**Hand-over after the visit to the dairy research farm**

They want a robot that runs on compressed air and puts teat cups on a loosely held cow, one cup at a time, with a single arm reaching in from beside the stall. Nobody should have to crouch beside the cow at every milking. They'll take two machines a year.

**Cup (theirs):** 44 mm shell, 155 mm long, 56 mm mouthpiece, and a 60 mm collar starting 42 mm below the mouthpiece. With its hose it weighs 1 kg. Cups hang mouth down in the store and must arrive mouth up.

**Reach and movement**
- Teats lie up to 650 mm ahead of the stand.
- The cup must travel 400 mm in and out, 500 mm sideways and 350 mm up and down.
- The full in-and-out stroke should take no more than 1.2 s.
- The stall knows where the cow is to ±30 mm. The robot must find the teat itself.

**Safety**
- It may never press on the cow with more than 150 N.
- After a stop or a power cut, neither arm nor cup may fall, and nothing may restart by itself.

**Place**
- The bay is 1,150 x 650 mm, hoses included. Only the arm may leave it.
- At most 85 kg, so that two people with a sack truck can move it.
- Dung, urine and a daily hosing.

**Connections**
- Filtered air at 6 bar, by an 8 mm hose from above.
- 24 V DC, 2 A at most, and an RS-485 bus from their controller's cabinet.

**Maker:** a small farm-machinery workshop with one welder and one machinist. It can't make moulds or press tools for a run this short.

**Design reasoning**

**What the cow and the cup ask**

The loads are small but sit far out. The cup weighs 1 kg, and the gripping and sensing head will weigh about as much. Both hang a metre from the arm's root. The hard case is the cow: 150 N at the cup, from any side. The same 150 N is also the most that the drives may give, so I size the cylinders to stall near it. Air then serves as the spring between arm and cow.

**Reaching in without a slide**

A carriage on rails would need a 400 mm stroke and wipers that survive dung. I prefer pivots. Two upright rockers in a parallelogram keep the arm level, but for 470 mm of travel on 800 mm rockers they must swing 34°.

I choose a Roberts linkage. The rockers stand 600 mm apart at the bottom and 240 mm apart at the top, and a frame hangs between their upper pins with the arm's root about 560 mm below. The rockers swing only 16° and 17°. The root travels 473 mm and stays level within about 6 mm. The price is pitch: the carriage noses up 12° fully out and down 14° fully back, so the controller must mix lift with reach.

The reach cylinder, 32 x 250, lies level from the fixed frame to the front rocker and uses 238 mm of its stroke. At 3.5 bar it pushes with 281 N (0.35 x 804 mm²). The linkage roughly halves that at the root. The arm's weight helps it to draw back, by an estimated 57 to 100 N, so the rod side gets only 2.5 bar, or 173 N.

**Weight low, light links above**

With 150 N down at full reach, the tipping moment about the front feet is 150 x 0.88 = 132 N m, plus about 30 N m from the arm. The fixed part, an estimated 59 kg with its middle some 0.4 m behind those feet, holds it with about 230 N m. So base, riser, pedestal and platform are welded from S235 angle, plate, tube and box section, then galvanised. Even this weight gives way at 227 N on the cup, and a cow that treads on the arm can press harder, so the four levelling feet bolt to the floor, each by two M8 anchors in sound concrete. The arm bends before it bears 1 kN at the cup. Even that, with the arm swung fully aside, would pull no rear foot up with more than about 0.9 kN, and each foot holds 2 kN.

The fixed frame is painted steel tube, 30 x 2. Its two posts alone would bend 8 mm under the cylinder's 281 N, so a stay braces each. Rockers and hanging frame are 6061 tube, because they move. All eight linkage pivots are M10 rod ends rated at 14 kN, against some 700 N on the worst one.

**One root for swing and lift**

The swing and lift axes cross in one gimbal. Four trunnions run in sealed stainless 608 bearings, and the arm can't roll.

- **Lift:** arm, head and cup pull with about 38 N m (2.1 kg at 1.0 m, 4 kg at 0.43 m). A 40 x 80 cylinder hung from the carriage's front bar lifts with 400 N on at least 165 mm, or 66 N m.
- **Swing:** a 32 x 100 cylinder lies beside the arm, level with the lift axis, so the two movements hardly disturb each other. It gives 18 to 38 N m.

The arm is 304 tube, 32 x 2. At the lift lugs, 150 N at the cup makes 123 N m, or 92 MPa; the weight ahead of them adds about 20. Annealed 304 yields at about 205.

**Turning the cup over**

A motor at the wrist would be simple, but its 0.55 kg at one metre takes 5 N m from the lift. I put a vane motor at the root and run an 8 mm shaft through the arm to a universal joint and a 1:1 bevel pair.

The wrist axis lies at 45° to the arm. Half a turn takes the cup from beside the arm, mouth up, to ahead of it, mouth down. The cup, 160 mm from the wrist, then circles at only 113 mm, so it asks 1.1 N m; with the head I estimate 1.9. The joint, bent 45°, makes the motor's 2.85 N m vary between 4 at the two ends and 2 half way. That suits the load, which pulls hardest at the ends. A pin against a rib stops both ends.

**Holding the cup and finding the teat**

The mouthpiece rests on a slotted plate and two jaws close above the collar. Each presses with 39 N (2.4 N m on 62 mm) through a rubber pad, against a weight of 10 N.

Above the cup sits an open U with eight infrared emitters facing eight detectors. They span 70 mm along the arms of the U and 80 mm across, which covers only ±29 mm for a teat as thick as the liner's 22 mm mouth (40 - 11). The open side lets the head leave sideways from a cup on its teat. Jaws and housing are milled from ABS, as moulds are ruled out.

**Air that holds when it stops**

Supply air passes a regulator with a soft-start dump valve, a filter and a manifold. Proportional valves drive the three axes. A full reach stroke takes 0.2 l at 4.5 bar absolute, about 0.9 l of free air, which a 350 l/min valve passes easily within 1.2 s.

None of the axes has a brake. Pilot-operated check valves in the reach and lift cylinders shut in the air that bears the weight. Wrist and jaws have their own receiver behind a check valve, a closed-centre valve and a detented valve, so a stop neither drops a cup nor shuts open jaws. Releasing the stop button starts nothing; a separate reset does.

Three like boards in die-cast boxes sit on the rear panel. One 15-core cable runs to a junction box on the carriage. Hoses hang in loops to the rear rocker and are taped along the tubes.

**Building two, and taking them apart**

Frames are sawn, coped and welded. The mill is needed mainly for the arm's root, the gearbox and the head. Cylinders, valves, gripper, gears and joint are bought.

1. Base, riser, cross brace and platform are bolted together.
2. The front rocker goes on.
3. The arm is built on the bench from the gearbox back, closed into the carriage with its two cylinders, and hung on the front rocker.
4. Rear rocker, fixed frame, reach cylinder, panel and head follow, then the lines.

The vane motor comes out of the finished arm with two screws, because its keyed shaft slides in the coupling.

**Check against the brief**

- **Reach ahead, 650 mm:** met, 735 to 835 mm straight ahead, and about 665 mm at worst across the 500 mm of width.
- **In and out, 400 mm:** met only with the arm within about 3° of level. With the arm 8° down, pitch leaves about 320 mm. Missed there; the lift cylinder must get a longer stroke, to tilt the arm further both ways, and the swing cylinder a rear rod end that tilts further too, with levers and room to be worked out.
- **Sideways, 500 mm:** met, 830 mm at least; fully back the front legs leave 17° each way, or 570 mm.
- **Up and down, 350 mm:** met from mid reach outward, about 410 mm. Fully back, the front rocker's tie leaves roughly 180 mm. Missed there; the longer stroke must make up the height above the tie. The band of heights also climbs as the arm reaches out.
- **150 N:** by estimate swing alone gives at most 38 N and lift 115 N (77 + 38 N m at 1.0 m). Reach isn't shown to stay under it: up to 150 N drawing back, less some 14 N of friction. Its pull must be measured, and its 2.5 bar regulator changed for a lower one if that exceeds 150 N. All three stalled together could reach about 320 N, which only the controller prevents. Missed as a built-in limit; the head needs a breakaway that lets go below 150 N from every side and trips the stop, and a tether that catches head and cup. Their weight falls on the lift, and the force where the arm itself touches her, nearer the root, must still be checked.
- **Stroke time:** the valve allows it; to be tested.
- **Cup turned over, teat found within ±30 mm:** the turn is met in geometry. The finding is missed by 1 mm: a teat that fills the mouth reaches 30 + 11 = 41 mm from the middle, and the U is open to 40. It must be wider and, toward its closed end, deeper; the sensing is to be tested.
- **Stop and power cut:** provided for; to be proved on each machine. Vane motors leak, so how long the wrist holds must be measured, and a lock added if it sinks.
- **Bay:** met, about 1,015 x 614 mm with hoses; at full reach the swing cylinder's rod, which runs out beside the arm, makes the length about 1,070 mm.
- **85 kg:** 70 to 75 kg by estimate; to be weighed.
- **Cup, air and bus:** met; the plate's slot takes the 44 mm shell with 1 mm to spare, the coupler takes the 8 mm hose, and the boards work on RS-485.
- **24 V, 2 A:** met, about 1.5 A with everything on (axis valves 0.9, coils 0.25, boards 0.3, teat sensor 0.06).
- **Hosing:** the gimbal's bearings and the gearbox are sealed and the boxes are IP65, but the rod ends stand open and the valves have no stated IP rating; to be tested, and the valves covered unless their makers allow hosing. Dung and urine aren't answered yet: ammonia can crack brass, so the fittings' material must be settled.

Two more hazards stay open. The arm has no breakaway yet, so the air's give is its only relief. And only the controller keeps the arm off the front ties as it draws back; a stop or an interlock must take that over.

The model that follows still lacks five things, and each holds up its release:

- the head's breakaway and tether, and a breakaway for the arm
- the longer lift stroke, with the swing cylinder's wider-tilting rod end
- the wider, deeper U
- the stop or interlock at the front ties
- air fittings of a material that ammonia doesn't crack

design.py (build123d, millimetres) builds the pieces and their assembly, and ends with product, the parts list, where each made piece names the folder of its shop programs. Part 1 of 4:

FILE: design.py
"""Servo-pneumatic teat cup robot: a tube space frame that carries one arm under the cow."""

import math

from build123d import *


SIDES = (-1, 1)  # toward the cow's head, toward her tail
BOTTOM = (Align.CENTER, Align.CENTER, Align.MIN)
TOP = (Align.CENTER, Align.CENTER, Align.MAX)

# Screws and ports
PITCH = {3: 0.5, 4: 0.7, 5: 0.8, 6: 1, 8: 1.25, 10: 1.5, 12: 1.75}
CLEAR = {3: 3.4, 4: 4.5, 5: 5.5, 6: 6.6, 8: 9, 10: 11}
CAP_HEAD = {3: (5.5, 2.5), 4: (7, 3), 5: (8.5, 4), 6: (10, 5), 10: (16, 8)}  # ISO 4762: head, key
HEX_HEAD = {4: (7, 2.8), 6: (10, 4), 8: (13, 5.3), 10: (16, 6.4), 12: (18, 7.5)}  # ISO 4017: across flats, height
NUT_H = {4: 3.2, 6: 5.2, 8: 6.8, 10: 8.4, 12: 10.8}  # ISO 4032
LOCK_NUT_H = {4: 5, 6: 7, 10: 11.4}  # self-locking
THIN_NUT_H = 5  # ISO 4035 M10
SUNK_HEAD = 2.24  # ISO 10642, in diameters
FINE = 1.25  # pitch of the piston rods, ISO 4395 M10 x 1.25
PORT, PORT_PITCH, PORT_DEPTH = 9.73, 0.907, 8  # G1/8
BREAK = 0.5  # lead-in chamfer
VENT = 4  # lets the air out of a tube that is welded shut

# Base
BASE_L, BASE_W, BASE_TOP = 810, 570, 200
BASE_ANGLE, BASE_T = 40, 4
LEG_H, LEG_TAPER, LEG_WIDE, LEG_TIP, LEG_T, LEG_R = 133, 97, 56, 20, 3, 3
FOOT_BOSS_D, FOOT_BOSS_L, FOOT_BOSS_Z, FOOT_TAP = 22, 104, 46, 36
FOOT_H, FOOT_D, FOOT_STUD, FOOT_PCD = 28, 80, 50, 58
FOOT_INSET = BASE_T + LEG_T + FOOT_BOSS_D / 2

# Riser and pedestal
ANGLE, ANGLE_T = 50, 5
RISER_W, RISER_L = BASE_W - 2, BASE_L - 2 * ANGLE
RISER_BOLTS, RISER_BOLT_X = (-180, -60, 60, 180), 22
BEARER_Y = 75
RISER_TIE_X, RISER_TIE_W = 395, 90
BAY_W = RISER_W / 2 - ANGLE_T - BEARER_Y - ANGLE
TRAY_L, TRAY_T = BASE_L - ANGLE - RISER_TIE_X - RISER_TIE_W, 4
TRAY_Z, CHECK_X, CHECK_SCREWS = 210, 110, 30  # the check valve on its tray
CENTRE_X = 400
SEAT_L, SEAT_W, SEAT_T = 180, 180, 8
COLUMN_D, COLUMN_WALL, DRAIN = 80, 4, 40
HUB_D, HUB_T, HUB_PCD, COLUMN_FLANGE_T = 170, 6, 130, 10

# Platform
DECK_Z, RAIL_X0, RAIL_L, RAIL_Y = 370, -75, 890, 203
PIVOT_Z, PIVOT_SPAN, PIVOT_HOLE = 343, 600, 10.2
BRACE_W, BRACE_H, BRACE_WALL, BRACE_R, BRACE_VENT = 50, 40, 3, 4, 12
BRACE_BOLTS = (95, 250)  # from the pedestal's middle
END_PLATE_H, END_PLATE_T, END_PLATE_EDGE = 44, 8, 15
ZINC_ROOM = 0.15  # between end plate and rail, for both coats: the rails are tacked on the brace over shims
BRACE_Y = RAIL_Y - ZINC_ROOM - END_PLATE_T
BRACE_L = BRACE_Y * math.sqrt(2)  # from the middle to an end plate
BRACE_Z = PIVOT_Z - BRACE_H / 2
COLUMN_Z = BASE_TOP + ANGLE + SEAT_T
COLUMN_H = BRACE_Z - HUB_T - COLUMN_FLANGE_T - COLUMN_Z
SHELF_AT, SHELF_L, SHELF_W, SHELF_T = 90, 100, 80, 4  # the valve island's shelf, on a diagonal
RECEIVER_D, RECEIVER_L, RECEIVER_Y, RECEIVER_X, RECEIVER_DROP = 32, 660, 170, 310, 18
RECEIVER_LUG_Y, RECEIVER_PORTS = 143, (-220, 262)
RECEIVER_PAD, RECEIVER_PAD_T = 20, 6
RELIEF_X, RELIEF_D, RELIEF_L = 60, 12, 36
COCK_X, COCK_D, COCK_L = 300, 14, 20  # drains and vents the receiver

# Fixed frame
TUBE, WALL = 30, 2
POST_X, POST_Y, TOP_BAR_Z, LOW_BAR_Z = 28, 228, 1175, 1050
STAY_X, STAY_TOP_Z, COPE_SHORT = 420, 1020, 5
PANEL_BOSS_D, PANEL_BOSS_PLAY, PANEL_BOSS_TAP = 12, 0.2, 14
PAD_L, PAD_W, PAD_T, PAD_BOLTS, PAD_VENT = 110, 45, 6, 84, 8
POST_Z = DECK_Z + PAD_T
STAY_L = math.hypot(STAY_X - POST_X, STAY_TOP_Z - POST_Z)
STAY_LEAN = math.degrees(math.atan2(STAY_X - POST_X, STAY_TOP_Z - POST_Z))
LUG_T, LUG_GAP, LUG_FOOT, LUG_R, FRAME_LUG_H, ROCKER_LUG_H = 5, 20, 26, 12, 50, 42

# Rod ends, M10
EYE_BORE, EYE_BALL, BALL_W, EYE_W, EYE_D, EYE_STUD, EYE_THREAD = 10, 19.05, 14, 10.5, 28, 48, 29
FEMALE_EYE_D, FEMALE_EYE_L, FEMALE_EYE_THREAD = 26, 43, 20
EYE_SET = 26  # from the ball to the face that its lock nut bears on
SPACER_BORE, SPACER_NECK, PIVOT_SPACER_D = 10.2, 13, 18
TOP_EYE_BALL, TOP_EYE_D, TOP_EYE_W = 24, 32, 9  # the lift cylinder's; its necked ball lets it twist with the swing

# Rockers
ROCKER_Y, TIE_D, TIE_Z = 178, 28, 90
REAR_L, REAR_LEAN = 790, 14.7
INSERT_FLANGE, INSERT_L, INSERT_PLAY = 6, 30, 0.2
UPPER_BAR_Z, UPPER_BAR_BACK, UPPER_BAR_L = 712, 42, 380
SADDLE_FOOT, SADDLE_TOP, SADDLE_H, GUSSET_T = 46, 34, 19, 6
FRONT_L, FRONT_BACK, FRONT_TOP = 800, 80, 825
BRACKET_D, BRACKET_L, GUSSET_H = 22, 30, 50
PIVOT_SPACER_L = RAIL_Y - ROCKER_Y - BALL_W / 2

# Hanging frame and carrier
COUPLER_L, CORNER = 240, 32
SIDE_Y = ROCKER_Y - BALL_W / 2 - PIVOT_SPACER_L - CORNER / 2
SIDE_TUBE, CROSS_TUBE, HANGER_D, HANGER_WALL = 25, 20, 18, 1.5
LIFT_BAR = 25  # solid, as the lift cylinder hangs from its middle
HANGER_TOPS, HANGER_FEET = (35, 196), (-105, -70)  # along the side tube; from the arm root
ROOT_X, ROOT_Z = 440, 562
PLATE_T, GIMBAL_GAP = 10, 66
CARRIER_X0, CARRIER_X1, CARRIER_W, NOSE_R, CARRIER_R = -122, -52, 304, 22, 5
PILLAR_L, PILLAR_W, PILLAR_SCREW, PILLAR_TAP = 30, 40, (7, 11), 14
DOWEL, DOWEL_L, DOWEL_IN, DOWEL_DEPTH = 4, 12, 7, 9
LIFT_LUG_H, LIFT_LUG_FOOT, LIFT_LUG_GAP = 41, 22, 30
ANCHOR_X, ANCHOR_Y, ANCHOR_D, ANCHOR_L = -70, 135, 22, 18  # under a hanger and level with the lift axis, so that swing and lift don't work each other
SWING_VALVE_X, SWING_VALVE_Y, JUNCTION_X = -102, -50, -106  # the valve's supply hose stays inside the carrier's end, which the rear leg passes

# Gimbal, on 608 bearings
GIMBAL_BEARING = (8, 22, 7, 12.5)  # bore, outside, width, inner ring
CROSS_L, CROSS_W = 30, 40
TRUNNION_D, TRUNNION_COLLAR, TRUNNION_IN, GIMBAL_PLAY, PRESS = 8, 12, 12, 0.05, 0.03
BEARING_LIP, GIMBAL_SEAT, GIMBAL_JOURNAL = 18, GIMBAL_BEARING[1] - 0.02, GIMBAL_BEARING[0] - 0.01  # N7 and g6
BEARING_RELIEF = 1.5  # over the top bearing, whose seat is blind and sheds water

# Arm
ARM_PITCH = 8.2  # down from level
CHEEK_H, BULKHEAD_X, BULKHEAD_T, CHEEK_SCREWS, CHEEK_DOWELS, CHEEK_TAP = 48, 112, 18, 19, 36, 13
MOTOR_D, MOTOR_BOSS, MOTOR_STEP, MOTOR_L, MOTOR_PILOT, MOTOR_SCREWS = 63, 56, 14, 72, 22, 48
MOTOR_SHAFT, MOTOR_SHAFT_L = 10, 20
KEY, KEY_L, KEY_PROUD, KEYWAY_DEPTH, KEY_PLAY = 3, 12, 1.2, 1.4, 0.03  # DIN 6885
ARM_D, ARM_WALL, SPIGOT = 32, 2, 3
SOCKET_PLAY = 0.25  # takes drawn tube to EN ISO 1127 D4
FLANGE, FLANGE_T, FLANGE_SCREWS, FLANGE_ACCESS = 64, 5, 49, 9.5
ARM_LUG_X, ARM_LUG_T, ARM_LUG_W, ARM_LUG_R, LIFT_PIN_Z, ARM_LUG_DROP = 170, 3, 44, 12, 40, 46
ARM_LUG_HOLE, ARM_LUG_HOLE_Z = 12, -24
EYE_SPACER_L, LUG_SPACER_L = (LUG_GAP - BALL_W) / 2, (ARM_D - BALL_W) / 2
OUTRIGGER_T, OUTRIGGER_FOOT, SWING_PIN_X, SWING_PIN_Y = 5, 40, 215, 50
SHAFT, PIN = 8, 3
COUPLING_D, COUPLING_L, COUPLING_X, COUPLING_PIN = 20, 36, 116, 28  # it floats 2 each way on the motor's key
BUSH_L, BUSH_BORE, BUSH_PLAY = 6, 8.2, 0.05
JOINT_X, JOINT_D, JOINT_L, JOINT_SLOT, JOINT_PIN, JOINT_EAR = 907, 16, 23, 11, 17.5, 3.6
WRIST_ANGLE = 45

# Gearbox: origin at the bevels' apex, x along the input shaft, y along the wrist pivot
GEAR_IN, WRIST_OUT = 74, 72  # joint to apex, apex to the plate's middle line
MODULE, TEETH, TOOTH_W, BACKLASH, GEAR_HUB, GEAR_BACK, GEAR_PIN = 1.5, 16, 6, 0.15, 18, 25, 20.5
GEAR_BEARING, END_BEARING = (8, 16, 5, 10.6), GIMBAL_BEARING  # a 688 and a 608, one to each side of the input gear
PIVOT_BEARING = (15, 28, 7, 19.2)  # 6902
GEAR_SEAT, END_SEAT, PIVOT_SEAT = GEAR_BEARING[1] - 0.015, END_BEARING[1] - 0.02, PIVOT_BEARING[1] - 0.02  # N7
PIVOT_COLLAR, PIVOT_LIP, END_FLOAT = 18, 24, 0.1
SHAFT_HEAD, SHAFT_TIP, GEAR_LIP = 11, 12, 12
BOX_H, BOX_SIDE, BOX_END, BOX_FACE, BOX_FACE_END, BOX_CORNER, BOX_KNEE_R = 42, 22, 25, 50, -24, 5, 12
COLLAR_W, COLLAR_END, SOCKET_END, LID_END, SET_SCREW_AT = 44, 66, 30, 34, 50  # back from the joint
KEY_SCREWS, KEY_HOLE = ((50, 1), (58, -1)), 5.2  # back from the joint, above or below: they reach through the tube's wall
JOINT_ROOM, JOINT_ROOM_BACK, JOINT_ROOM_END = 22, 16, -58
GEAR_ROOM, GEAR_ROOM_END, GEAR_ROOM_SIDE, GEAR_ROOM_R, GEAR_ROOM_DEPTH = 26, 14, 18, 5.5, 15.5  # from the apex: behind both gears, and opposite each
INPUT_SEAT, END_LIP, OUTPUT_SEAT, OUTPUT_END = -GEAR_ROOM - GEAR_BEARING[2], 15.5, 28, 49
LID_T, SMALL_TAP = 2, 7
COVER_L, COVER_W, COVER_SCREWS = 28, 40, 32
NOSE_D, NOSE_FLANGE, NOSE_BOSS, NOSE_T, NOSE_PCD, NOSE_HOLE, SEAL_D, SEAL_W = 42, 3.5, 26, 9, 35, 20, 21, 3
STOP_PIN, STOP_PIN_L, STOP_PIN_R, STOP_PIN_IN, STOP_RIB, STOP_RIB_R = 6, 12, 17, 8.5, 6, 3.2  # the wrist's two stops

# Head: origin on the wrist pivot, y toward the cup
CUP_Y = 160
BLOCK, BLOCK_L, BLOCK_TOP, BLOCK_SCREWS, BLOCK_TAP = 30, 25, 24, 19, 12
HEAD_W, HEAD_T, HEAD_TIP, HEAD_TAPER, HEAD_HEEL, SLOT, SLOT_FLARE = 78, 6, 194, 55, 17, 45, 7
HEAD_Z = BLOCK_TOP + HEAD_T
GRIPPER_W, GRIPPER_Y0, GRIPPER_Y1, GRIPPER_H, GRIPPER_SCREWS = 48, 66, 106, 36, (16, 76)
FINGER_X, FINGER_Y, FINGER_W, FINGER_H, FINGER_END, FINGER_Z = 18, 98, 6, 10, 134, 12
JAW_H, JAW_T, JAW_START, JAW_WRAP, JAW_SCREWS = 15, 9, 110, 42, (116, 128)
JAW_OPEN, JAW_SHUT = 8, -1  # from where they grip the cup: they would close 1 further on each side
JAW_PAD_T, JAW_PAD_WRAP, JAW_PAD_PRESS = 3, 40, 0.3
SPACER_H, SPACER_Y0, SPACER_Y1, SPACER_SLOT, WIRE_Y, WIRE_HOLE = 48, 90, 188, 58, 104, 12
FIELD, BEAMS, APERTURE = 80, 8, 75  # the optical field; one long aperture a side lets the beams cross obliquely
SENSOR_W, SENSOR_Y0, SENSOR_Y1, SENSOR_H, SENSOR_R, SENSOR_FLOOR, SENSOR_WALL, SENSOR_END = 122, 86, 212, 22, 8, 10, 2.5, 8
SENSOR_SCREWS, SENSOR_BOARD_SCREWS, SENSOR_LID_T, SENSOR_TAP = (24, 110), (36, 103), 3, 9
WINDOW_T, WINDOW_LAP, WINDOW_PLAY, GROOVE_W = 4, 3, 0.1, 11.5  # each pane lies flush outside and laps its aperture inside
BOARD_T, BOARD_GAP, BOARD_HOLE, BOARD_NOTCH, SENSOR_HEADER = 1.6, 0.5, 3.2, (14, 12), (0, 110)
SHELL_D, SHELL_L, SHELL_WALL, SHELL_HOLE, SHELL_IN_HEAD = 44, 155, 1.2, 17, 34
LINER_HEAD, LINER_HEAD_H, LINER_MOUTH, LINER_TAIL, LINER_STRETCH = 56, 42, 22, 18, 1
CUP_FLANGE_D, CUP_FLANGE_H, CUP_FLANGE_Z, CUP_FLANGE_TIGHT = 60, 10, -52, 0.08
HOSE_R, HOSE_TURN, HOSE_HEADING = 90, 80, -40

# Cylinders: origin on the rear face, ports toward +x
ROD_D, ROD_THREAD, PROBE_X, PROBE_ROD, PROBE_THREAD, LINK_T = 12, 22, -45, 6, 10, 3
REACH_CYLINDER = dict(bore=32, stroke=250, side=47, boss=0, cap=28, length=344, out=26, probe=28, tail=105)
LIFT_CYLINDER = dict(bore=40, stroke=80, side=52, boss=10, cap=16, length=136, out=8, probe=20, tail=-10)
SWING_CYLINDER = dict(LIFT_CYLINDER, bore=32, stroke=100, side=45, length=156)
TIE_ROD, TIE_ROD_EDGE = 5, 5.5
EXTENSION_D, EXTENSION_L, EXTENSION_TAP, ROD_TAP = 22, 251, 25, 17
WAIST_D, WAIST_START, WAIST_RAMP = 18, 28, 4  # the extension rod between its two collars
REACH_BACK, REACH_ON = 9, 7  # the front rocker's swing from where it stands
SWING, LIFT = 25, 12  # to each side of straight and of level
LEVERS = dict(reach=0.81, swing=0.075, lift=0.165)  # each cylinder's shortest lever over the whole range, in m
AIR = 0.35  # working pressure in N/mm2
RETURN_AIR = 0.25  # on the reach cylinder's rod side, as the carriage's weight helps it draw back

# Rear panel: x toward the cow's head, y up, z to the rear
PANEL_X0, PANEL_X1, PANEL_Z0, PANEL_Z1, PANEL_T, TOP_BOLTS, LOW_BOLTS = -280, 222, 880, 1188, 4, 80, 40
SMALL_BOX, LARGE_BOX, BOX_WALL, BOX_LID, BOX_BOSS = (130, 105, 55), (150, 150, 70), 2.5, 4, 6
BOX_SCREWS, BOX_PLUG_Z = (114, 40), 30
BOX_PLACES = ((157, 1120), (-198, 1106), (-103, 961))
BOX_PLUGS = ((0, 20), (1, -22), (1, 28), (2, 18))  # box, place along its top
BOX_GLANDS = ((0, -45), (0, 5), (0, 35), (1, -45), (1, -15), (2, -50), (2, -20))  # box, place along its bottom
MAIN_SOCKET_X = 35
AXIS_BOARD, AXIS_BOARD_SCREWS = (102, 70), (94, 62)
HEADERS = dict(bus_in=(-28, 29), bus_out=(28, 29), stop=(6, 29), reset=(-9, 29), valve=(-31, -29), field=(-3, -29), coils=(28, -29))
HEADER_H = 9
INLET_AT, INLET, STEM_L, STEM_SLEEVE = (35, 1132), (90, 54, 40), 80, 36
VALVE_X, VALVE_ZS = 150, (1005, 962)
VALVE_BLOCK, VALVE_DRIVE, VALVE_PORTS, VALVE_SCREWS = (50, 34, 30), (58, 38, 40), (-39, -13), (-26, 12)
MANIFOLD_X, MANIFOLD_Z0, MANIFOLD = -5, 898, (30, 130, 20)
MANIFOLD_FEEDS = (968, 936)  # out of line with their valves, so that each tube has a bend to be fed in by
FILTER_AT, FILTER_D, FILTER_HEAD, FILTER_BOWL, FILTER_CAP, FILTER_RIBS = (190, 914), 76, 42, 100, 42, 20
STOP_AT, STOP, STOP_H, STOP_HEAD, STOP_SCREWS = (-242, 916), 68, 53, 40, (-20, 20)
GROMMET_AT, GROMMET_HOLE = (-12, 1082), 26
ISLAND, ISLAND_SCREWS, SILENCER_D, SILENCER_L = (80, 70, 34), (30, 27), 40, 85
JUNCTION, JUNCTION_SCREWS = (30, 120, 18), 108
TAPE_W, TAPE_T, TIE_W, TIE_T = 19, 0.4, 5, 1
POST_CLIP_Z, POST_TIE_Z, STAY_TIES, SIDE_TIES = 1071, 845, (215, 430), (212, 219)  # up the near post, and along the near stay and side tube


def polar(radius, degrees):
    return radius * math.cos(math.radians(degrees)), radius * math.sin(math.radians(degrees))


def frame(origin, z, x=None):
    return Location(Plane(origin=origin, x_dir=x, z_dir=z))


def spot(place, x=0, y=0, z=0):
    return (place * Pos(x, y, z)).position


def way(place, x=0, y=0, z=1):
    return (spot(place, x, y, z) - place.position).normalized()


def strut(start, end, x):
    """A frame at start whose z points to end, with its x as near to x as can be."""
    z = (Vector(end) - Vector(start)).normalized()
    return frame(start, z, Vector(x) - z * z.dot(Vector(x)))


def front_lean():
    """The front rocker's lean that closes the four-bar linkage."""
    gap, arm = spot(REAR, z=REAR_L) - Vector(CENTRE_X + PIVOT_SPAN / 2, 0, PIVOT_Z), math.hypot(FRONT_L, FRONT_BACK)
    opening = math.acos((gap.length**2 + arm**2 - COUPLER_L**2) / (2 * gap.length * arm))
    return math.degrees(math.atan2(gap.X, gap.Z) + opening + math.atan2(FRONT_BACK, FRONT_L))


# Where the links stand
REAR = Pos(CENTRE_X - PIVOT_SPAN / 2, 0, PIVOT_Z) * Rot(0, REAR_LEAN, 0)
FRONT = Pos(CENTRE_X + PIVOT_SPAN / 2, 0, PIVOT_Z) * Rot(0, front_lean(), 0)
REAR_TOP, FRONT_PIN = spot(REAR, z=REAR_L), spot(FRONT, -FRONT_BACK, 0, FRONT_L)
COUPLER = strut(REAR_TOP, FRONT_PIN, (0, 0, -1))
ROOT = Pos(ROOT_X, 0, ROOT_Z)
ARM = ROOT * Rot(0, ARM_PITCH, 0)
GEARBOX = ARM * Pos(JOINT_X, 0, 0) * Rot(0, 0, -WRIST_ANGLE) * Pos(GEAR_IN, 0, 0)
HEAD = GEARBOX * Pos(0, WRIST_OUT, 0) * Rot(0, 0, WRIST_ANGLE)
PANEL = frame((POST_X - TUBE / 2, 0, 0), (-1, 0, 0), (0, -1, 0))
CARRIER_Z = ROOT_Z + GIMBAL_GAP / 2 + PLATE_T
HANGERS = [(Vector(ROOT_X + foot, 0, CARRIER_Z), spot(COUPLER, z=top)) for foot, top in zip(HANGER_FEET, HANGER_TOPS)]

# Where the cylinders stand, and how far their rods are out
REACH_PINS = Vector(POST_X, 0, TOP_BAR_Z + FRAME_LUG_H), spot(FRONT, z=FRONT_TOP + ROCKER_LUG_H)
SWING_PINS = spot(ROOT, ANCHOR_X, ANCHOR_Y, GIMBAL_GAP / 2 - ANCHOR_L - LUG_SPACER_L - BALL_W / 2), spot(ARM, SWING_PIN_X, SWING_PIN_Y, -OUTRIGGER_T / 2 - EYE_SPACER_L - BALL_W / 2)
LIFT_PIN = spot(ARM, ARM_LUG_X, 0, LIFT_PIN_Z)
LIFT_MOUNT = strut(FRONT_PIN, LIFT_PIN, (-1, 0, 0))
LIFT_BALL = LIFT_MOUNT * Pos(0, 0, LIFT_LUG_H)
REACH_BARREL = strut(*REACH_PINS, (0, -1, 0)) * Pos(0, 0, EYE_SET)
SWING_BARREL = strut(*SWING_PINS, (0, 0, 1)) * Pos(0, 0, EYE_SET)
LIFT_BARREL = LIFT_BALL * Pos(0, 0, EYE_SET)
ROD_FITTINGS = LINK_T + THIN_NUT_H
REACH_OUT = (REACH_PINS[1] - REACH_BARREL.position).length - REACH_CYLINDER["length"] - REACH_CYLINDER["out"] - ROD_FITTINGS - FEMALE_EYE_L
SWING_OUT = (SWING_PINS[1] - SWING_BARREL.position).length - SWING_CYLINDER["length"] - SWING_CYLINDER["out"] - ROD_FITTINGS - FEMALE_EYE_L
LIFT_OUT = (LIFT_PIN - LIFT_BARREL.position).length - LIFT_CYLINDER["length"] - LIFT_CYLINDER["out"] - ROD_FITTINGS - EXTENSION_L - EYE_SET


# Sections and features that many pieces share


def ring(d, wall, z=0):
    with BuildSketch(Plane.XY.offset(z)) as section:
        Circle(d / 2)
        Circle(d / 2 - wall, mode=Mode.SUBTRACT)
    return section.sketch


def angle_iron(side, wall):
    with BuildSketch() as section:
        Rectangle(side, wall, align=Align.MIN)
        Rectangle(wall, side, align=Align.MIN)
    return section.sketch


def box_tube():
    with BuildSketch() as section:
        RectangleRounded(BRACE_W, BRACE_H, BRACE_R)
        RectangleRounded(BRACE_W - 2 * BRACE_WALL, BRACE_H - 2 * BRACE_WALL, BRACE_R - BRACE_WALL, mode=Mode.SUBTRACT)
    return section.sketch


def half_section(*points):
    """What a turned piece is revolved from: (radius, z)."""
    with BuildSketch(Plane.XZ) as section:
        with BuildLine():
            Polyline(*points, close=True)
        make_face()
    return section.sketch


def mitre(z, degrees, keep):
    """A saw cut through the axis at z that rises by degrees toward +x."""
    split(bisect_by=Plane((0, 0, z), z_dir=(-math.tan(math.radians(degrees)), 0, 1)), keep=keep)


def cope(z, d, degrees=90):
    """The saddle for a tube d that crosses the axis at z, leaning from it toward +x."""
    with Locations(Location((0, 0, z), (0, degrees, 0))):
        Cylinder(d / 2, 8 * d, mode=Mode.SUBTRACT)


def tapped(d, depth, pitch=None):
    """A blind thread, drilled three pitches deeper."""
    pitch = pitch or PITCH[d]
    Hole(d / 2, depth)
    Hole(round(d - pitch, 1) / 2, depth + 3 * pitch)


def sunk(d):
    """A countersunk clearance hole for ISO 10642."""
    Hole(CLEAR[d] / 2)
    Cone(0, SUNK_HEAD * d / 2, SUNK_HEAD * d / 2, align=TOP, mode=Mode.SUBTRACT)


def seat(d, depth):
    """A bore with a lead-in."""
    Hole(d / 2, depth)
    Cone(d / 2, d / 2 + BREAK, BREAK, align=TOP, mode=Mode.SUBTRACT)


def cross_hole(z, d=PIN, turn=0):
    with Locations(Rot(0, 0, turn) * Location((0, 0, z), (0, 90, 0))):
        Hole(d / 2)


def side_hole(x, z, d, depth):
    """A hole along y through a leg that lies on y = 0."""
    with Locations(Location((x, 0, z), (90, 0, 0))):
        Hole(d / 2, depth)


# Base


def base_angle(length, holes=()):
    with BuildPart() as rail:
        extrude(angle_iron(BASE_ANGLE, BASE_T), amount=length / 2, both=True)
        mitre(-length / 2, 45, Keep.TOP)
        mitre(length / 2, -45, Keep.BOTTOM)
        for z in holes:
            side_hole(RISER_BOLT_X, z, CLEAR[8], BASE_T)
    return rail.part


def make_base_rail():
    return base_angle(BASE_L)


def make_base_end():
    return base_angle(BASE_W, RISER_BOLTS)


def make_leg():
    with BuildPart() as leg:
        with BuildSketch() as section:
            Rectangle(LEG_WIDE, LEG_T, align=Align.MIN)
            Rectangle(LEG_T, LEG_WIDE, align=Align.MIN)
            fillet(section.vertices().sort_by_distance((LEG_T, LEG_T))[0], LEG_R)
            fillet(section.vertices().sort_by_distance((0, 0))[0], LEG_R + LEG_T)
        extrude(amount=LEG_H)
        split(bisect_by=Plane((LEG_TIP, 0, 0), z_dir=(LEG_TAPER, 0, LEG_TIP - LEG_WIDE)), keep=Keep.BOTTOM)
        split(bisect_by=Plane((0, LEG_TIP, 0), z_dir=(0, LEG_TAPER, LEG_TIP - LEG_WIDE)), keep=Keep.BOTTOM)
    return leg.part


def make_foot_boss():
    with BuildPart() as boss:
        Cylinder(FOOT_BOSS_D / 2, FOOT_BOSS_L, align=BOTTOM)
        chamfer(boss.edges().sort_by(Axis.Z)[0], BREAK)
        tapped(12, FOOT_TAP)
    return boss.part


def make_riser_end():
    with BuildPart() as end:
        extrude(angle_iron(ANGLE, ANGLE_T), amount=RISER_W / 2, both=True)
        for z in RISER_BOLTS:
            side_hole(ANGLE - RISER_BOLT_X, z, CLEAR[8], ANGLE_T)
    return end.part


def flat_bar(width, length):
    with BuildPart() as bar:
        Box(width, ANGLE_T, length, align=(Align.MIN, Align.MIN, Align.CENTER))
    return bar.part


def plain_angle(length):
    with BuildPart() as bar:
        extrude(angle_iron(ANGLE, ANGLE_T), amount=length / 2, both=True)
    return bar.part


def make_riser_side():
    return flat_bar(ANGLE, RISER_L)


def make_bearer():
    return plain_angle(RISER_L)


def make_riser_tie():
    return flat_bar(RISER_TIE_W, BAY_W)


def make_tray():
    with BuildPart() as tray:
        Box(TRAY_L, BAY_W, TRAY_T, align=(Align.MIN, Align.CENTER, Align.MIN))
        with Locations(*[(CHECK_X, s * CHECK_SCREWS / 2) for s in SIDES]):
            Hole(4 / 2)  # M4
    return tray.part


def make_pedestal_seat():
    with BuildPart() as plate:
        with BuildSketch():
            RectangleRounded(SEAT_L, SEAT_W, SEAT_T)
        extrude(amount=SEAT_T)
        Hole(DRAIN / 2)
    return plate.part


def make_column():
    with BuildPart() as column:
        extrude(ring(COLUMN_D, COLUMN_WALL), amount=COLUMN_H)
    return column.part


def pedestal_disc(thickness, hole):
    with BuildPart() as disc:
        Cylinder(HUB_D / 2, thickness, align=BOTTOM)
        Hole(DRAIN / 2)
        with PolarLocations(HUB_PCD / 2, 4):
            Hole(hole / 2)
    return disc.part


def make_column_flange():
    return pedestal_disc(COLUMN_FLANGE_T, 10)  # M10


def make_hub():
    return pedestal_disc(HUB_T, CLEAR[10])


# Platform

PAD_HOLES = [x + s * PAD_BOLTS / 2 for x in (POST_X, STAY_X) for s in SIDES]
BRACE_HOLES = [CENTRE_X + s * x for s in SIDES for x in BRACE_BOLTS]
PIVOT_HOLES = [CENTRE_X + s * PIVOT_SPAN / 2 for s in SIDES]


def make_near_rail():
    with BuildPart() as rail:
        extrude(angle_iron(ANGLE, ANGLE_T), amount=RAIL_L)
        for x in PAD_HOLES:
            side_hole(POST_Y - RAIL_Y, x - RAIL_X0, CLEAR[8], ANGLE_T)
        for holes, d in ((BRACE_HOLES, CLEAR[8]), (PIVOT_HOLES, PIVOT_HOLE)):
            with Locations(*[Location((0, DECK_Z - PIVOT_Z, x - RAIL_X0), (0, 90, 0)) for x in holes]):
                Hole(d / 2, ANGLE_T)
    return rail.part


def make_far_rail():
    with BuildPart() as rail:
        add(make_near_rail())
        mirror(about=Plane.XY, mode=Mode.REPLACE)
    return rail.part


def make_rear_tie():
    return flat_bar(ANGLE, 2 * RAIL_Y)


def make_front_tie():
    return plain_angle(2 * RAIL_Y)


def make_long_brace():
    with BuildPart() as brace:
        extrude(box_tube(), amount=BRACE_L + BRACE_W, both=True)
        mitre(-BRACE_L, 45, Keep.TOP)
        mitre(BRACE_L, 45, Keep.BOTTOM)
        cross_hole(0, BRACE_VENT)  # lets the zinc through from the short braces
    return brace.part


def make_short_brace():
    with BuildPart() as brace:
        extrude(box_tube(), amount=BRACE_L + BRACE_W)
        mitre(BRACE_W / 2, 0, Keep.TOP)
        mitre(BRACE_L, -45, Keep.BOTTOM)
    return brace.part


def make_receiver_pad():
    with BuildPart() as pad:
        Box(RECEIVER_PAD, RECEIVER_PAD, RECEIVER_PAD_T, align=BOTTOM)
        Hole(5 / 2)  # M5
    return pad.part


def make_end_plate():
    with BuildPart() as plate:
        with Locations((sum(BRACE_BOLTS) / 2, 0)):
            Box(BRACE_BOLTS[1] - BRACE_BOLTS[0] + 2 * END_PLATE_EDGE, END_PLATE_H, END_PLATE_T, align=BOTTOM)
        with Locations(*[(x, 0) for x in BRACE_BOLTS]):
            Hole(8 / 2)  # M8
        with Locations((BRACE_Y, 0)):
            Hole(BRACE_VENT / 2)
    return plate.part


def make_shelf():
    with BuildPart() as shelf:
        with BuildSketch():
            RectangleRounded(SHELF_L, SHELF_W, SHELF_T)
        extrude(amount=SHELF_T)
        with Locations(*[(s * ISLAND_SCREWS[0], s * ISLAND_SCREWS[1]) for s in SIDES]):
            Hole(4 / 2)  # M4
    return shelf.part


# Fixed frame

PANEL_BOSS_HOLE = PANEL_BOSS_D + PANEL_BOSS_PLAY


def mitred_leg(start, end):
    with BuildPart() as leg:
        extrude(ring(TUBE, WALL, start), amount=end - start + TUBE)
        mitre(end, -45, Keep.BOTTOM)
    return leg.part


def mitred_bar(half, holes=()):
    with BuildPart() as bar:
        extrude(ring(TUBE, WALL), amount=half + TUBE, both=True)
        mitre(-half, 45, Keep.TOP)
        mitre(half, -45, Keep.BOTTOM)
        for z in holes:
            side_hole(0, z, PANEL_BOSS_HOLE, TUBE)
    return bar.part


def coped_bar(d, half, holes, hole):
    with BuildPart() as bar:
        extrude(ring(d, WALL), amount=half - COPE_SHORT - 1, both=True)
        for s in SIDES:
            cope(s * half, TUBE)
        for z in holes:
            side_hole(0, z, hole, d)
    return bar.part


def make_post():
    return mitred_leg(0, TOP_BAR_Z - POST_Z)


def make_top_bar():
    return mitred_bar(POST_Y, (-TOP_BOLTS, TOP_BOLTS))


def make_low_bar():
    return coped_bar(TUBE, POST_Y, (-LOW_BOLTS, LOW_BOLTS), PANEL_BOSS_HOLE)


def make_panel_boss():
    with BuildPart() as boss:
        Cylinder(PANEL_BOSS_D / 2, TUBE, align=TOP)
        chamfer(boss.edges().sort_by(Axis.Z)[-1], BREAK)
        tapped(6, PANEL_BOSS_TAP)
    return boss.part


STAY_END = STAY_L - COPE_SHORT / math.sin(math.radians(STAY_LEAN))


def make_stay():
    with BuildPart() as stay:
        extrude(ring(TUBE, WALL, -TUBE), amount=STAY_L + 2 * TUBE)
        mitre(0, -STAY_LEAN, Keep.TOP)
        mitre(STAY_END, 90 - STAY_LEAN, Keep.BOTTOM)
        cope(STAY_L, TUBE, STAY_LEAN)
    return stay.part


def make_pad():
    with BuildPart() as pad:
        Box(PAD_L, PAD_W, PAD_T, align=BOTTOM)
        Hole(PAD_VENT / 2)
        with GridLocations(PAD_BOLTS, 0, 2, 1):
            Hole(CLEAR[8] / 2)
    return pad.part


def lug(height, tube=TUBE, foot=LUG_FOOT):
    """A cylinder's lug, standing on a tube through the origin."""
    with BuildPart() as plate:
        with BuildSketch():
            Polygon((-foot / 2, 0), (foot / 2, 0), (LUG_R, height), (-LUG_R, height), align=None)
            Circle(tube / 2, mode=Mode.SUBTRACT)
            with Locations((0, height)):
                Circle(LUG_R)
                Circle(PIVOT_HOLE / 2, mode=Mode.SUBTRACT)
        extrude(amount=LUG_T)
    return plate.part


def make_frame_lug():
    return lug(FRAME_LUG_H)


def corners(x, y):
    return [(i * x / 2, j * y / 2) for i in SIDES for j in SIDES]


def diagonal(at, x, y):
    return [(at[0] + s * x, at[1] + s * y) for s in SIDES]


BOX_FIXINGS = [p for at in BOX_PLACES for p in diagonal(at, BOX_SCREWS[0] / 2, BOX_SCREWS[1] / 2)]
VALVE_FIXINGS = [(VALVE_X + VALVE_SCREWS[0], z + s * VALVE_SCREWS[1]) for z in VALVE_ZS for s in SIDES]
INLET_SCREWS, MANIFOLD_SCREWS = (36, 0), ((-9, 40), (-9, 118))
INLET_FIXINGS = diagonal(INLET_AT, *INLET_SCREWS)
MANIFOLD_FIXINGS = [(MANIFOLD_X + x, MANIFOLD_Z0 + y) for x, y in MANIFOLD_SCREWS]
STOP_BOSSES = [(STOP_SCREWS[0], s * STOP_SCREWS[1]) for s in SIDES]
STOP_FIXINGS = [(STOP_AT[0] + x, STOP_AT[1] + y) for x, y in STOP_BOSSES]
PANEL_TAPS = BOX_FIXINGS + VALVE_FIXINGS + INLET_FIXINGS + MANIFOLD_FIXINGS
FILTER_SCREWS = 18
FILTER_FIXINGS = diagonal((FILTER_AT[0] - 8, FILTER_AT[1]), FILTER_SCREWS, 0)
PANEL_FIXINGS = [(s * x, z) for x, z in ((TOP_BOLTS, TOP_BAR_Z), (LOW_BOLTS, LOW_BAR_Z)) for s in SIDES]


def make_panel():
    with BuildPart() as panel:
        with BuildSketch():
            with Locations(((PANEL_X0 + PANEL_X1) / 2, (PANEL_Z0 + PANEL_Z1) / 2)):
                RectangleRounded(PANEL_X1 - PANEL_X0, PANEL_Z1 - PANEL_Z0, 2 * PANEL_T)
        extrude(amount=PANEL_T)
        for places, d in ((PANEL_TAPS, 4), (STOP_FIXINGS, CLEAR[4]), (FILTER_FIXINGS, CLEAR[5]), (PANEL_FIXINGS, CLEAR[6]), ([GROMMET_AT], GROMMET_HOLE)):
            with Locations(*places):
                Hole(d / 2, PANEL_T)
    return panel.part


# Rockers

LEG_START = EYE_SET + INSERT_FLANGE


def plain_tube(d, wall, length):
    with BuildPart() as tube:
        extrude(ring(d, wall), amount=length)
    return tube.part


def make_rear_leg():
    return plain_tube(TUBE, WALL, REAR_L - 2 * LEG_START)


def make_front_leg():
    return mitred_leg(LEG_START, FRONT_TOP)


def make_front_top_bar():
    return mitred_bar(ROCKER_Y)


def make_rocker_tie():
    return coped_bar(TIE_D, ROCKER_Y, (0,), VENT)


def make_upper_bar():
    return plain_tube(TUBE, WALL, UPPER_BAR_L)


def make_saddle():
    with BuildPart() as saddle:
        with BuildSketch():
            Polygon((0, -SADDLE_FOOT / 2), (SADDLE_H, -SADDLE_TOP / 2), (SADDLE_H, SADDLE_TOP / 2), (0, SADDLE_FOOT / 2), align=None)
            with Locations((UPPER_BAR_BACK - TUBE / 2, 0)):
                Circle(TUBE / 2, mode=Mode.SUBTRACT)
        extrude(amount=GUSSET_T)
    return saddle.part


def make_leg_insert():
    with BuildPart() as insert:
        Cylinder(TUBE / 2, INSERT_FLANGE, align=BOTTOM)
        Cylinder((TUBE - INSERT_PLAY) / 2 - WALL, INSERT_L, align=BOTTOM)
        chamfer(insert.edges().sort_by(Axis.Z)[-1], BREAK)
        Hole(10 / 2)  # M10
    return insert.part


def make_gusset():
    reach = FRONT_BACK - TUBE / 2 - BRACKET_D / 2
    with BuildPart() as gusset:
        with BuildSketch():
            Polygon((0, -GUSSET_H), (reach, 4 - BRACKET_L), (reach, 0), (0, 0), align=None)
        extrude(amount=GUSSET_T)
    return gusset.part


def make_bracket_boss():
    with BuildPart() as boss:
        Cylinder(BRACKET_D / 2, BRACKET_L, align=BOTTOM)
        chamfer(boss.edges().sort_by(Axis.Z)[-1], BREAK)
        Hole(10 / 2)  # M10
    return boss.part


def make_rocker_lug():
    return lug(ROCKER_LUG_H)


def necked_spacer(length):
    """The neck bears on a rod end's ball and lets its eye tilt."""
    neck = (PIVOT_SPACER_D - SPACER_NECK) / 2
    with BuildPart() as spacer:
        revolve(half_section((SPACER_BORE / 2, 0), (PIVOT_SPACER_D / 2, 0), (PIVOT_SPACER_D / 2, length - 2 * neck), (SPACER_NECK / 2, length - neck), (SPACER_NECK / 2, length), (SPACER_BORE / 2, length)), Axis.Z)
    return spacer.part


def make_pivot_spacer():
    return necked_spacer(PIVOT_SPACER_L)


def make_eye_spacer():
    return plain_tube(SPACER_NECK, (SPACER_NECK - SPACER_BORE) / 2, EYE_SPACER_L)


def make_lug_spacer():
    return necked_spacer(LUG_SPACER_L)


# Hanging frame


def make_corner_block():
    with BuildPart() as block:
        Box(CORNER, CORNER, CORNER, align=BOTTOM)
        Hole(10 / 2)  # M10
    return block.part


def make_side_tube():
    with BuildPart() as tube:
        extrude(ring(SIDE_TUBE, WALL), amount=COUPLER_L - CORNER)
        side_hole(0, (COUPLER_L - CORNER) / 2, VENT, SIDE_TUBE)
    return tube.part


def make_cross_tube():
    return plain_tube(CROSS_TUBE, WALL, 2 * SIDE_Y - CORNER)


def make_lift_bar():
    with BuildPart() as bar:
        Cylinder(LIFT_BAR / 2, 2 * SIDE_Y - CORNER, align=BOTTOM)
    return bar.part


def hanger_cuts(k):
    """A hanger's length between its axis points, its lean from upright, and its angle to the side tube."""
    run = HANGERS[k][1] - HANGERS[k][0]
    return run.length, math.degrees(math.atan2(run.X, run.Z)), run.get_angle(FRONT_PIN - REAR_TOP)


def hanger(k):
    length, lean, crossing = hanger_cuts(k)
    with BuildPart() as tube:
        extrude(ring(HANGER_D, HANGER_WALL, -HANGER_D), amount=length + HANGER_D - COPE_SHORT)
        mitre(0, lean, Keep.TOP)
        cope(length, SIDE_TUBE, crossing)
    return tube.part


def make_rear_hanger():
    return hanger(0)


def make_front_hanger():
    return hanger(1)


def make_lift_lug():
    return lug(LIFT_LUG_H, LIFT_BAR, LIFT_LUG_FOOT)


PILLAR_X = CARRIER_X1 - PILLAR_L / 2
PILLAR_SCREWS = diagonal((PILLAR_X, 0), *PILLAR_SCREW)
PILLAR_DOWELS = diagonal((PILLAR_X, 0), PILLAR_SCREW[0], -PILLAR_SCREW[1])
SWING_VALVE_FIXINGS = [(SWING_VALVE_X + s * VALVE_SCREWS[1], SWING_VALVE_Y + VALVE_SCREWS[0]) for s in SIDES]
JUNCTION_FIXINGS = [(JUNCTION_X, s * JUNCTION_SCREWS / 2) for s in SIDES]
HANGER_VENTS = [(x, s * SIDE_Y) for x in HANGER_FEET for s in SIDES]


def gimbal_seat(z, up, depth=PLATE_T):
    """The seat of a 608 bearing, with a lip behind it."""
    with Locations(Location((0, 0, z), (0 if up else 180, 0, 0))):
        seat(GIMBAL_SEAT, GIMBAL_BEARING[2])
        Hole(BEARING_LIP / 2, depth)


def plain_holes(*sets):
    for places, d in sets:
        with Locations(*places):
            Hole(d / 2)


def make_carrier():
    with BuildPart() as carrier:
        with BuildSketch() as outline:
            with Locations((CARRIER_X0, 0)):
                Rectangle(CARRIER_X1 - CARRIER_X0, CARRIER_W, align=(Align.MIN, Align.CENTER))
            Rectangle(-CARRIER_X1, 2 * NOSE_R, align=(Align.MAX, Align.CENTER))
            fillet(outline.vertices().filter_by(lambda v: v.X < -1), CARRIER_R)
            Circle(NOSE_R)
        extrude(amount=PLATE_T)
        gimbal_seat(0, False, GIMBAL_BEARING[2] + BEARING_RELIEF)
        plain_holes((PILLAR_SCREWS, CLEAR[6]), (PILLAR_DOWELS, DOWEL), (SWING_VALVE_FIXINGS + JUNCTION_FIXINGS, 4), (HANGER_VENTS, CLEAR[4]))
    return carrier.part


def make_anchor_post():
    with BuildPart() as post:
        Cylinder(ANCHOR_D / 2, ANCHOR_L, align=BOTTOM)
        chamfer(post.edges().sort_by(Axis.Z)[-1], BREAK)
        Hole(10 / 2)  # M10
    return post.part


# Gimbal and arm


def make_pillar():
    with BuildPart() as pillar:
        with Locations((PILLAR_X, 0)):
            Box(PILLAR_L, PILLAR_W, GIMBAL_GAP)
        for s in SIDES:
            with Locations(*[(x, y, s * GIMBAL_GAP / 2) for x, y in PILLAR_SCREWS]):
                tapped(6, PILLAR_TAP)
            with Locations(*[(x, y, s * GIMBAL_GAP / 2) for x, y in PILLAR_DOWELS]):
                Hole(DOWEL / 2, DOWEL_DEPTH)
    return pillar.part


def round_ended(length, width):
    """A bar's outline from x = length back to a round end about the origin."""
    with BuildSketch() as outline:
        with Locations((length / 2, 0)):
            Rectangle(abs(length), width)
        Circle(width / 2)
    return outline.sketch


def make_jaw_plate():
    with BuildPart() as plate:
        extrude(round_ended(CARRIER_X1 - PILLAR_L, PILLAR_W), amount=PLATE_T)
        gimbal_seat(PLATE_T, True)
        plain_holes((PILLAR_SCREWS, CLEAR[6]), (PILLAR_DOWELS, DOWEL))
    return plate.part


TRUNNIONS = [Rot(90 * k, 0, 0) * Pos(0, 0, CROSS_W / 2) for k in range(4)]
TRUNNION_L = (GIMBAL_GAP - CROSS_W) / 2 - GIMBAL_PLAY


def make_gimbal_cross():
    with BuildPart() as cross:
        Box(CROSS_L, CROSS_W, CROSS_W)
        with Locations(*TRUNNIONS):
            seat(TRUNNION_D, CROSS_W)
    return cross.part


def make_trunnion():
    with BuildPart() as pin:
        Cylinder((TRUNNION_D + PRESS) / 2, TRUNNION_IN, align=TOP)
        Cylinder(TRUNNION_COLLAR / 2, TRUNNION_L, align=BOTTOM)
        Cylinder(GIMBAL_JOURNAL / 2, TRUNNION_L + GIMBAL_BEARING[2] + 1, align=BOTTOM)
        chamfer([pin.edges().sort_by(Axis.Z)[k] for k in (0, -1)], BREAK)
    return pin.part


BULKHEAD_MID, BULKHEAD_FACE = BULKHEAD_X + BULKHEAD_T / 2, BULKHEAD_X + BULKHEAD_T
CHEEK_HOLES, CHEEK_PINS = ([(BULKHEAD_MID, s * apart / 2) for s in SIDES] for apart in (CHEEK_SCREWS, CHEEK_DOWELS))


def make_cheek():
    with BuildPart() as cheek:
        extrude(round_ended(BULKHEAD_FACE, CHEEK_H), amount=PLATE_T)
        gimbal_seat(PLATE_T, True)
        plain_holes((CHEEK_HOLES, CLEAR[6]), (CHEEK_PINS, DOWEL))
    return cheek.part


MOTOR_HOLES = [(s * MOTOR_SCREWS / 2, 0) for s in SIDES]
MOTOR_SCREW_BORE, MOTOR_SCREW_SINK = 10, 8


def make_bulkhead():
    """z runs along the arm, x down."""
    with BuildPart() as bulkhead:
        Box(GIMBAL_GAP, GIMBAL_GAP, BULKHEAD_T, align=BOTTOM)
        Hole(MOTOR_PILOT / 2)
        with Locations((0, 0, BULKHEAD_T)):
            seat(ARM_D + SOCKET_PLAY, SPIGOT + 0.5)
            with Locations(*corners(FLANGE_SCREWS, FLANGE_SCREWS)):
                Hole(5 / 2)  # M5
            with Locations(*MOTOR_HOLES):
                CounterBoreHole(CLEAR[5] / 2, MOTOR_SCREW_BORE / 2, MOTOR_SCREW_SINK)
        for s in SIDES:
            with Locations(*[Location((x, s * GIMBAL_GAP / 2, BULKHEAD_T / 2), (90, 0, 0)) for _, x in CHEEK_HOLES]):
                tapped(6, CHEEK_TAP)
            with Locations(*[Location((x, s * GIMBAL_GAP / 2, BULKHEAD_T / 2), (90, 0, 0)) for _, x in CHEEK_PINS]):
                Hole(DOWEL / 2, DOWEL_DEPTH)
    return bulkhead.part


ARM_START, ARM_END = BULKHEAD_FACE - SPIGOT, JOINT_X - SOCKET_END - BUSH_L


def make_arm_tube():
    with BuildPart() as tube:
        extrude(ring(ARM_D, ARM_WALL), amount=ARM_END - ARM_START)
        with Locations(*[frame((-s * ARM_D / 2, 0, JOINT_X - back - ARM_START), (-s, 0, 0)) for back, s in KEY_SCREWS]):
            Hole(KEY_HOLE / 2, 2 * ARM_WALL)
    return tube.part


def make_arm_flange():
    """The motor's screws pass through it, so that the motor comes out of the finished arm."""
    with BuildPart() as flange:
        with BuildSketch():
            RectangleRounded(FLANGE, FLANGE, (FLANGE - FLANGE_SCREWS) / 2)
        extrude(amount=FLANGE_T)
        plain_holes(([(0, 0)], ARM_D + SOCKET_PLAY), (corners(FLANGE_SCREWS, FLANGE_SCREWS), CLEAR[5]), (MOTOR_HOLES, FLANGE_ACCESS))
    return flange.part


def make_arm_lug():
    half = ARM_LUG_W / 2
    with BuildPart() as plate:
        with BuildSketch():
            Polygon((-half, -ARM_LUG_DROP), (half, -ARM_LUG_DROP), (half, 0), (ARM_LUG_R, LIFT_PIN_Z), (-ARM_LUG_R, LIFT_PIN_Z), (-half, 0), align=None)
            with Locations((0, LIFT_PIN_Z)):
                Circle(ARM_LUG_R)
                Circle(PIVOT_HOLE / 2, mode=Mode.SUBTRACT)
            with Locations((0, ARM_LUG_HOLE_Z)):
                Circle(ARM_LUG_HOLE / 2, mode=Mode.SUBTRACT)
        extrude(amount=ARM_LUG_T)
    return plate.part

def make_outrigger():
    with BuildPart() as plate:
        with BuildSketch():
            Polygon((-OUTRIGGER_FOOT / 2, ARM_D / 2), (OUTRIGGER_FOOT / 2, ARM_D / 2), (ARM_LUG_R, SWING_PIN_Y), (-ARM_LUG_R, SWING_PIN_Y), align=None)
            with Locations((0, SWING_PIN_Y)):
                Circle(ARM_LUG_R)
                Circle(PIVOT_HOLE / 2, mode=Mode.SUBTRACT)
        extrude(amount=OUTRIGGER_T)
    return plate.part


def make_coupling():
    """Pinned to the drive shaft; it slides on the motor's key, which takes up the arm's errors of length."""
    with BuildPart() as coupling:
        Cylinder(COUPLING_D / 2, COUPLING_L, align=BOTTOM)
        chamfer(coupling.edges().filter_by(GeomType.CIRCLE), BREAK)
        Hole(SHAFT / 2)
        Hole(MOTOR_SHAFT / 2, COUPLING_L / 2)
        Cone(MOTOR_SHAFT / 2 + 2 * BREAK, MOTOR_SHAFT / 2, 2 * BREAK, align=BOTTOM, mode=Mode.SUBTRACT)
        Box(MOTOR_SHAFT / 2 + KEYWAY_DEPTH, KEY, COUPLING_L, align=(Align.MIN, Align.CENTER, Align.MIN), mode=Mode.SUBTRACT)
        cross_hole(COUPLING_PIN, turn=90)
    return coupling.part


def wrist_shaft(start, end, pins, head=None):
    with BuildPart() as shaft:
        with Locations((0, 0, start)):
            Cylinder(SHAFT / 2, end - start, align=BOTTOM)
        if head:
            with Locations((0, 0, head)):
                Cylinder(SHAFT_HEAD / 2, end - head, align=BOTTOM)
        chamfer([shaft.faces().sort_by(Axis.Z)[k].edge() for k in (0, -1)], BREAK)
        for z in pins:
            cross_hole(z)
    return shaft.part


DRIVE_SHAFT = COUPLING_X + COUPLING_L / 2 + 1, JOINT_X - JOINT_SLOT - 1, (COUPLING_X + COUPLING_PIN, JOINT_X - JOINT_PIN)
OUTPUT_BEARINGS = OUTPUT_SEAT, OUTPUT_END - PIVOT_BEARING[2]
INPUT_SHAFT = JOINT_SLOT + 1 - GEAR_IN, BOX_END - END_FLOAT, (JOINT_PIN - GEAR_IN, -GEAR_PIN), END_LIP + END_BEARING[2]  # its head takes the gear's thrust to the end bearing
OUTPUT_SHAFT = SHAFT_TIP, WRIST_OUT + BLOCK_L / 2, (GEAR_PIN, WRIST_OUT), (OUTPUT_BEARINGS[0] + PIVOT_BEARING[2], OUTPUT_BEARINGS[1])


def make_drive_shaft():
    return wrist_shaft(*DRIVE_SHAFT)


def make_input_shaft():
    return wrist_shaft(*INPUT_SHAFT)


def make_output_shaft():
    start, end, pins, collar = OUTPUT_SHAFT
    step = GEAR_BACK + BREAK
    with BuildPart() as shaft:
        with Locations((0, 0, step)):
            Cylinder(PIVOT_BEARING[0] / 2, end - step, align=BOTTOM)
        chamfer(shaft.edges().filter_by(GeomType.CIRCLE), BREAK)
        with Locations((0, 0, start)):
            Cylinder(SHAFT / 2, step - start, align=BOTTOM)
        chamfer(shaft.edges().sort_by(Axis.Z)[0], BREAK)
        with Locations((0, 0, collar[0])):
            Cylinder(PIVOT_COLLAR / 2, collar[1] - collar[0], align=BOTTOM)
        cross_hole(pins[0])
        cross_hole(pins[1], turn=90)
    return shaft.part


def make_bush():
    """It lies in the gearbox's bored socket, shut in by the tube's end."""
    with BuildPart() as bush:
        Cylinder((ARM_D + SOCKET_PLAY - BUSH_PLAY) / 2, BUSH_L, align=BOTTOM)
        Hole(BUSH_BORE / 2)
        chamfer(bush.edges().filter_by(GeomType.CIRCLE), BREAK)
    return bush.part


# Gearbox


def by_joint(back, left=0):
    """A point of the gearbox's plan, so far back along the arm from the universal joint and to its left."""
    (ax, ay), (lx, ly) = polar(-back, WRIST_ANGLE), polar(left, WRIST_ANGLE + 90)
    return -GEAR_IN + ax + lx, ay + ly


LID_SCREWS = [by_joint(22, -16.5), by_joint(22, 16.5), (-36, -14), (14, 34)]
NOSE_SCREWS = [polar(NOSE_PCD / 2, 45 + 90 * k) for k in range(4)]
COVER_HOLES = [(0, s * COVER_SCREWS / 2) for s in SIDES]
INPUT_FACE = frame((BOX_END, 0, 0), (1, 0, 0), (0, 1, 0))
OUTPUT_FACE = frame((0, BOX_FACE, 0), (0, 1, 0), (0, 0, 1))
SOCKET_FACE = frame((*by_joint(COLLAR_END), 0), (*polar(-1, WRIST_ANGLE), 0), (0, 0, 1))
SET_SCREW = frame((*by_joint(SET_SCREW_AT, -COLLAR_W / 2), 0), (*polar(-1, WRIST_ANGLE + 90), 0))
KEY_SEATS = [frame((*by_joint(back), s * BOX_H / 2), (0, 0, s)) for back, s in KEY_SCREWS]
DRIFT_HOLES = [frame((*at, -BOX_H / 2), (0, 0, -1)) for at in (by_joint(JOINT_PIN), (JOINT_PIN - GEAR_IN, 0), (-GEAR_PIN, 0), (0, GEAR_PIN))]  # a spring pin is driven out through each


def gearbox_outline(back):
    knee = (BOX_SIDE - polar(COLLAR_W / 2, WRIST_ANGLE)[0]) / math.sin(math.radians(WRIST_ANGLE))
    with BuildSketch() as outline:
        Polygon(by_joint(back, -COLLAR_W / 2), by_joint(knee, -COLLAR_W / 2), (BOX_END - BOX_CORNER, -BOX_SIDE), (BOX_END, BOX_CORNER - BOX_SIDE), (BOX_END, BOX_FACE), (BOX_FACE_END, BOX_FACE), by_joint(0, COLLAR_W / 2), by_joint(back, COLLAR_W / 2), align=None)
        fillet(outline.vertices().sort_by_distance((*by_joint(knee, -COLLAR_W / 2), 0))[0], BOX_KNEE_R)
    return outline.sketch


def joint_room():
    with BuildSketch() as room:
        for end in (by_joint(JOINT_ROOM_BACK), (JOINT_ROOM_END, 0)):
            SlotArc(Edge.make_line(by_joint(0), end), JOINT_ROOM)
    return room.sketch


def gear_room():
    with BuildSketch() as room:
        with Locations((-GEAR_ROOM, -GEAR_ROOM_SIDE)):
            RectangleRounded(GEAR_ROOM + GEAR_ROOM_END, GEAR_ROOM + GEAR_ROOM_SIDE, GEAR_ROOM_R, align=Align.MIN)
    return room.sketch


def make_gearbox():
    with BuildPart() as box:
        extrude(gearbox_outline(COLLAR_END), amount=BOX_H / 2, both=True)
        for room, depth in ((joint_room(), JOINT_ROOM / 2), (gear_room(), GEAR_ROOM_DEPTH)):
            extrude(Pos(0, 0, -depth) * room, amount=BOX_H, mode=Mode.SUBTRACT)
        for face, d, lip, depth, screws in ((INPUT_FACE, END_SEAT, BEARING_LIP, BOX_END - END_LIP, COVER_HOLES), (OUTPUT_FACE, PIVOT_SEAT, PIVOT_LIP, BOX_FACE - OUTPUT_SEAT, NOSE_SCREWS)):
            with Locations(face):
                seat(d, depth)
                Hole(lip / 2, depth + 8)
                with Locations(*screws):
                    tapped(3, SMALL_TAP)
        with Locations(frame((-GEAR_ROOM, 0, 0), (1, 0, 0))):
            seat(GEAR_SEAT, GEAR_BEARING[2])
            Hole(GEAR_LIP / 2, -JOINT_ROOM_END - GEAR_ROOM)
        with Locations(SOCKET_FACE):
            seat(ARM_D + SOCKET_PLAY, COLLAR_END - SOCKET_END)
            Hole(GEAR_LIP / 2, COLLAR_END - JOINT_ROOM_BACK)
        with Locations(SET_SCREW):
            Hole(6 / 2, ARM_D / 4)  # M6
        with Locations(*KEY_SEATS, *DRIFT_HOLES):
            Hole(5 / 2, BOX_H / 4)  # M5
        with Locations(*[(x, y, BOX_H / 2) for x, y in LID_SCREWS]):
            tapped(3, SMALL_TAP)
    return box.part


def make_gearbox_lid():
    with BuildPart() as lid:
        extrude(gearbox_outline(LID_END), amount=LID_T)
        plain_holes((LID_SCREWS, CLEAR[3]))
    return lid.part


def make_end_cover():
    with BuildPart() as cover:
        with BuildSketch():
            RectangleRounded(COVER_L, COVER_W, 2 * LID_T)
        extrude(amount=LID_T)
        plain_holes((COVER_HOLES, CLEAR[3]))
    return cover.part


NOSE_SPIGOT, NOSE_SPIGOT_L = PIVOT_BEARING[1] - 0.08, BOX_FACE - OUTPUT_END - END_FLOAT


def nose_crown():
    """The seal's boss and a rib beside it, on whose flank the stop pin lands at both ends of the half turn."""
    with BuildSketch() as crown:
        Circle(NOSE_BOSS / 2)
        with Locations((0, STOP_PIN / 2)):
            Rectangle(NOSE_D + 4, STOP_RIB, align=(Align.CENTER, Align.MIN))
        fillet(crown.vertices().filter_by(lambda v: 1 < abs(v.X) < NOSE_BOSS / 2 and v.Y > 1), STOP_RIB_R)
    return crown.sketch


def make_nose_cap():
    with BuildPart() as cap:
        extrude(nose_crown(), amount=NOSE_T)
        Cylinder(NOSE_D / 2, NOSE_T, align=BOTTOM, mode=Mode.INTERSECT)
        Cylinder(NOSE_D / 2, NOSE_FLANGE, align=BOTTOM)
        Cylinder(NOSE_SPIGOT / 2, NOSE_SPIGOT_L, align=TOP)
        chamfer(cap.edges().sort_by(Axis.Z)[0], BREAK / 2)
        Hole(NOSE_HOLE / 2)
        with Locations((0, 0, NOSE_T)):
            seat(SEAL_D, SEAL_W)
        plain_holes((NOSE_SCREWS, CLEAR[3]))
    return cap.part


# Head

STOP_PIN_SEAT = frame((0, -BLOCK_L / 2, STOP_PIN_R), (0, -1, 0))
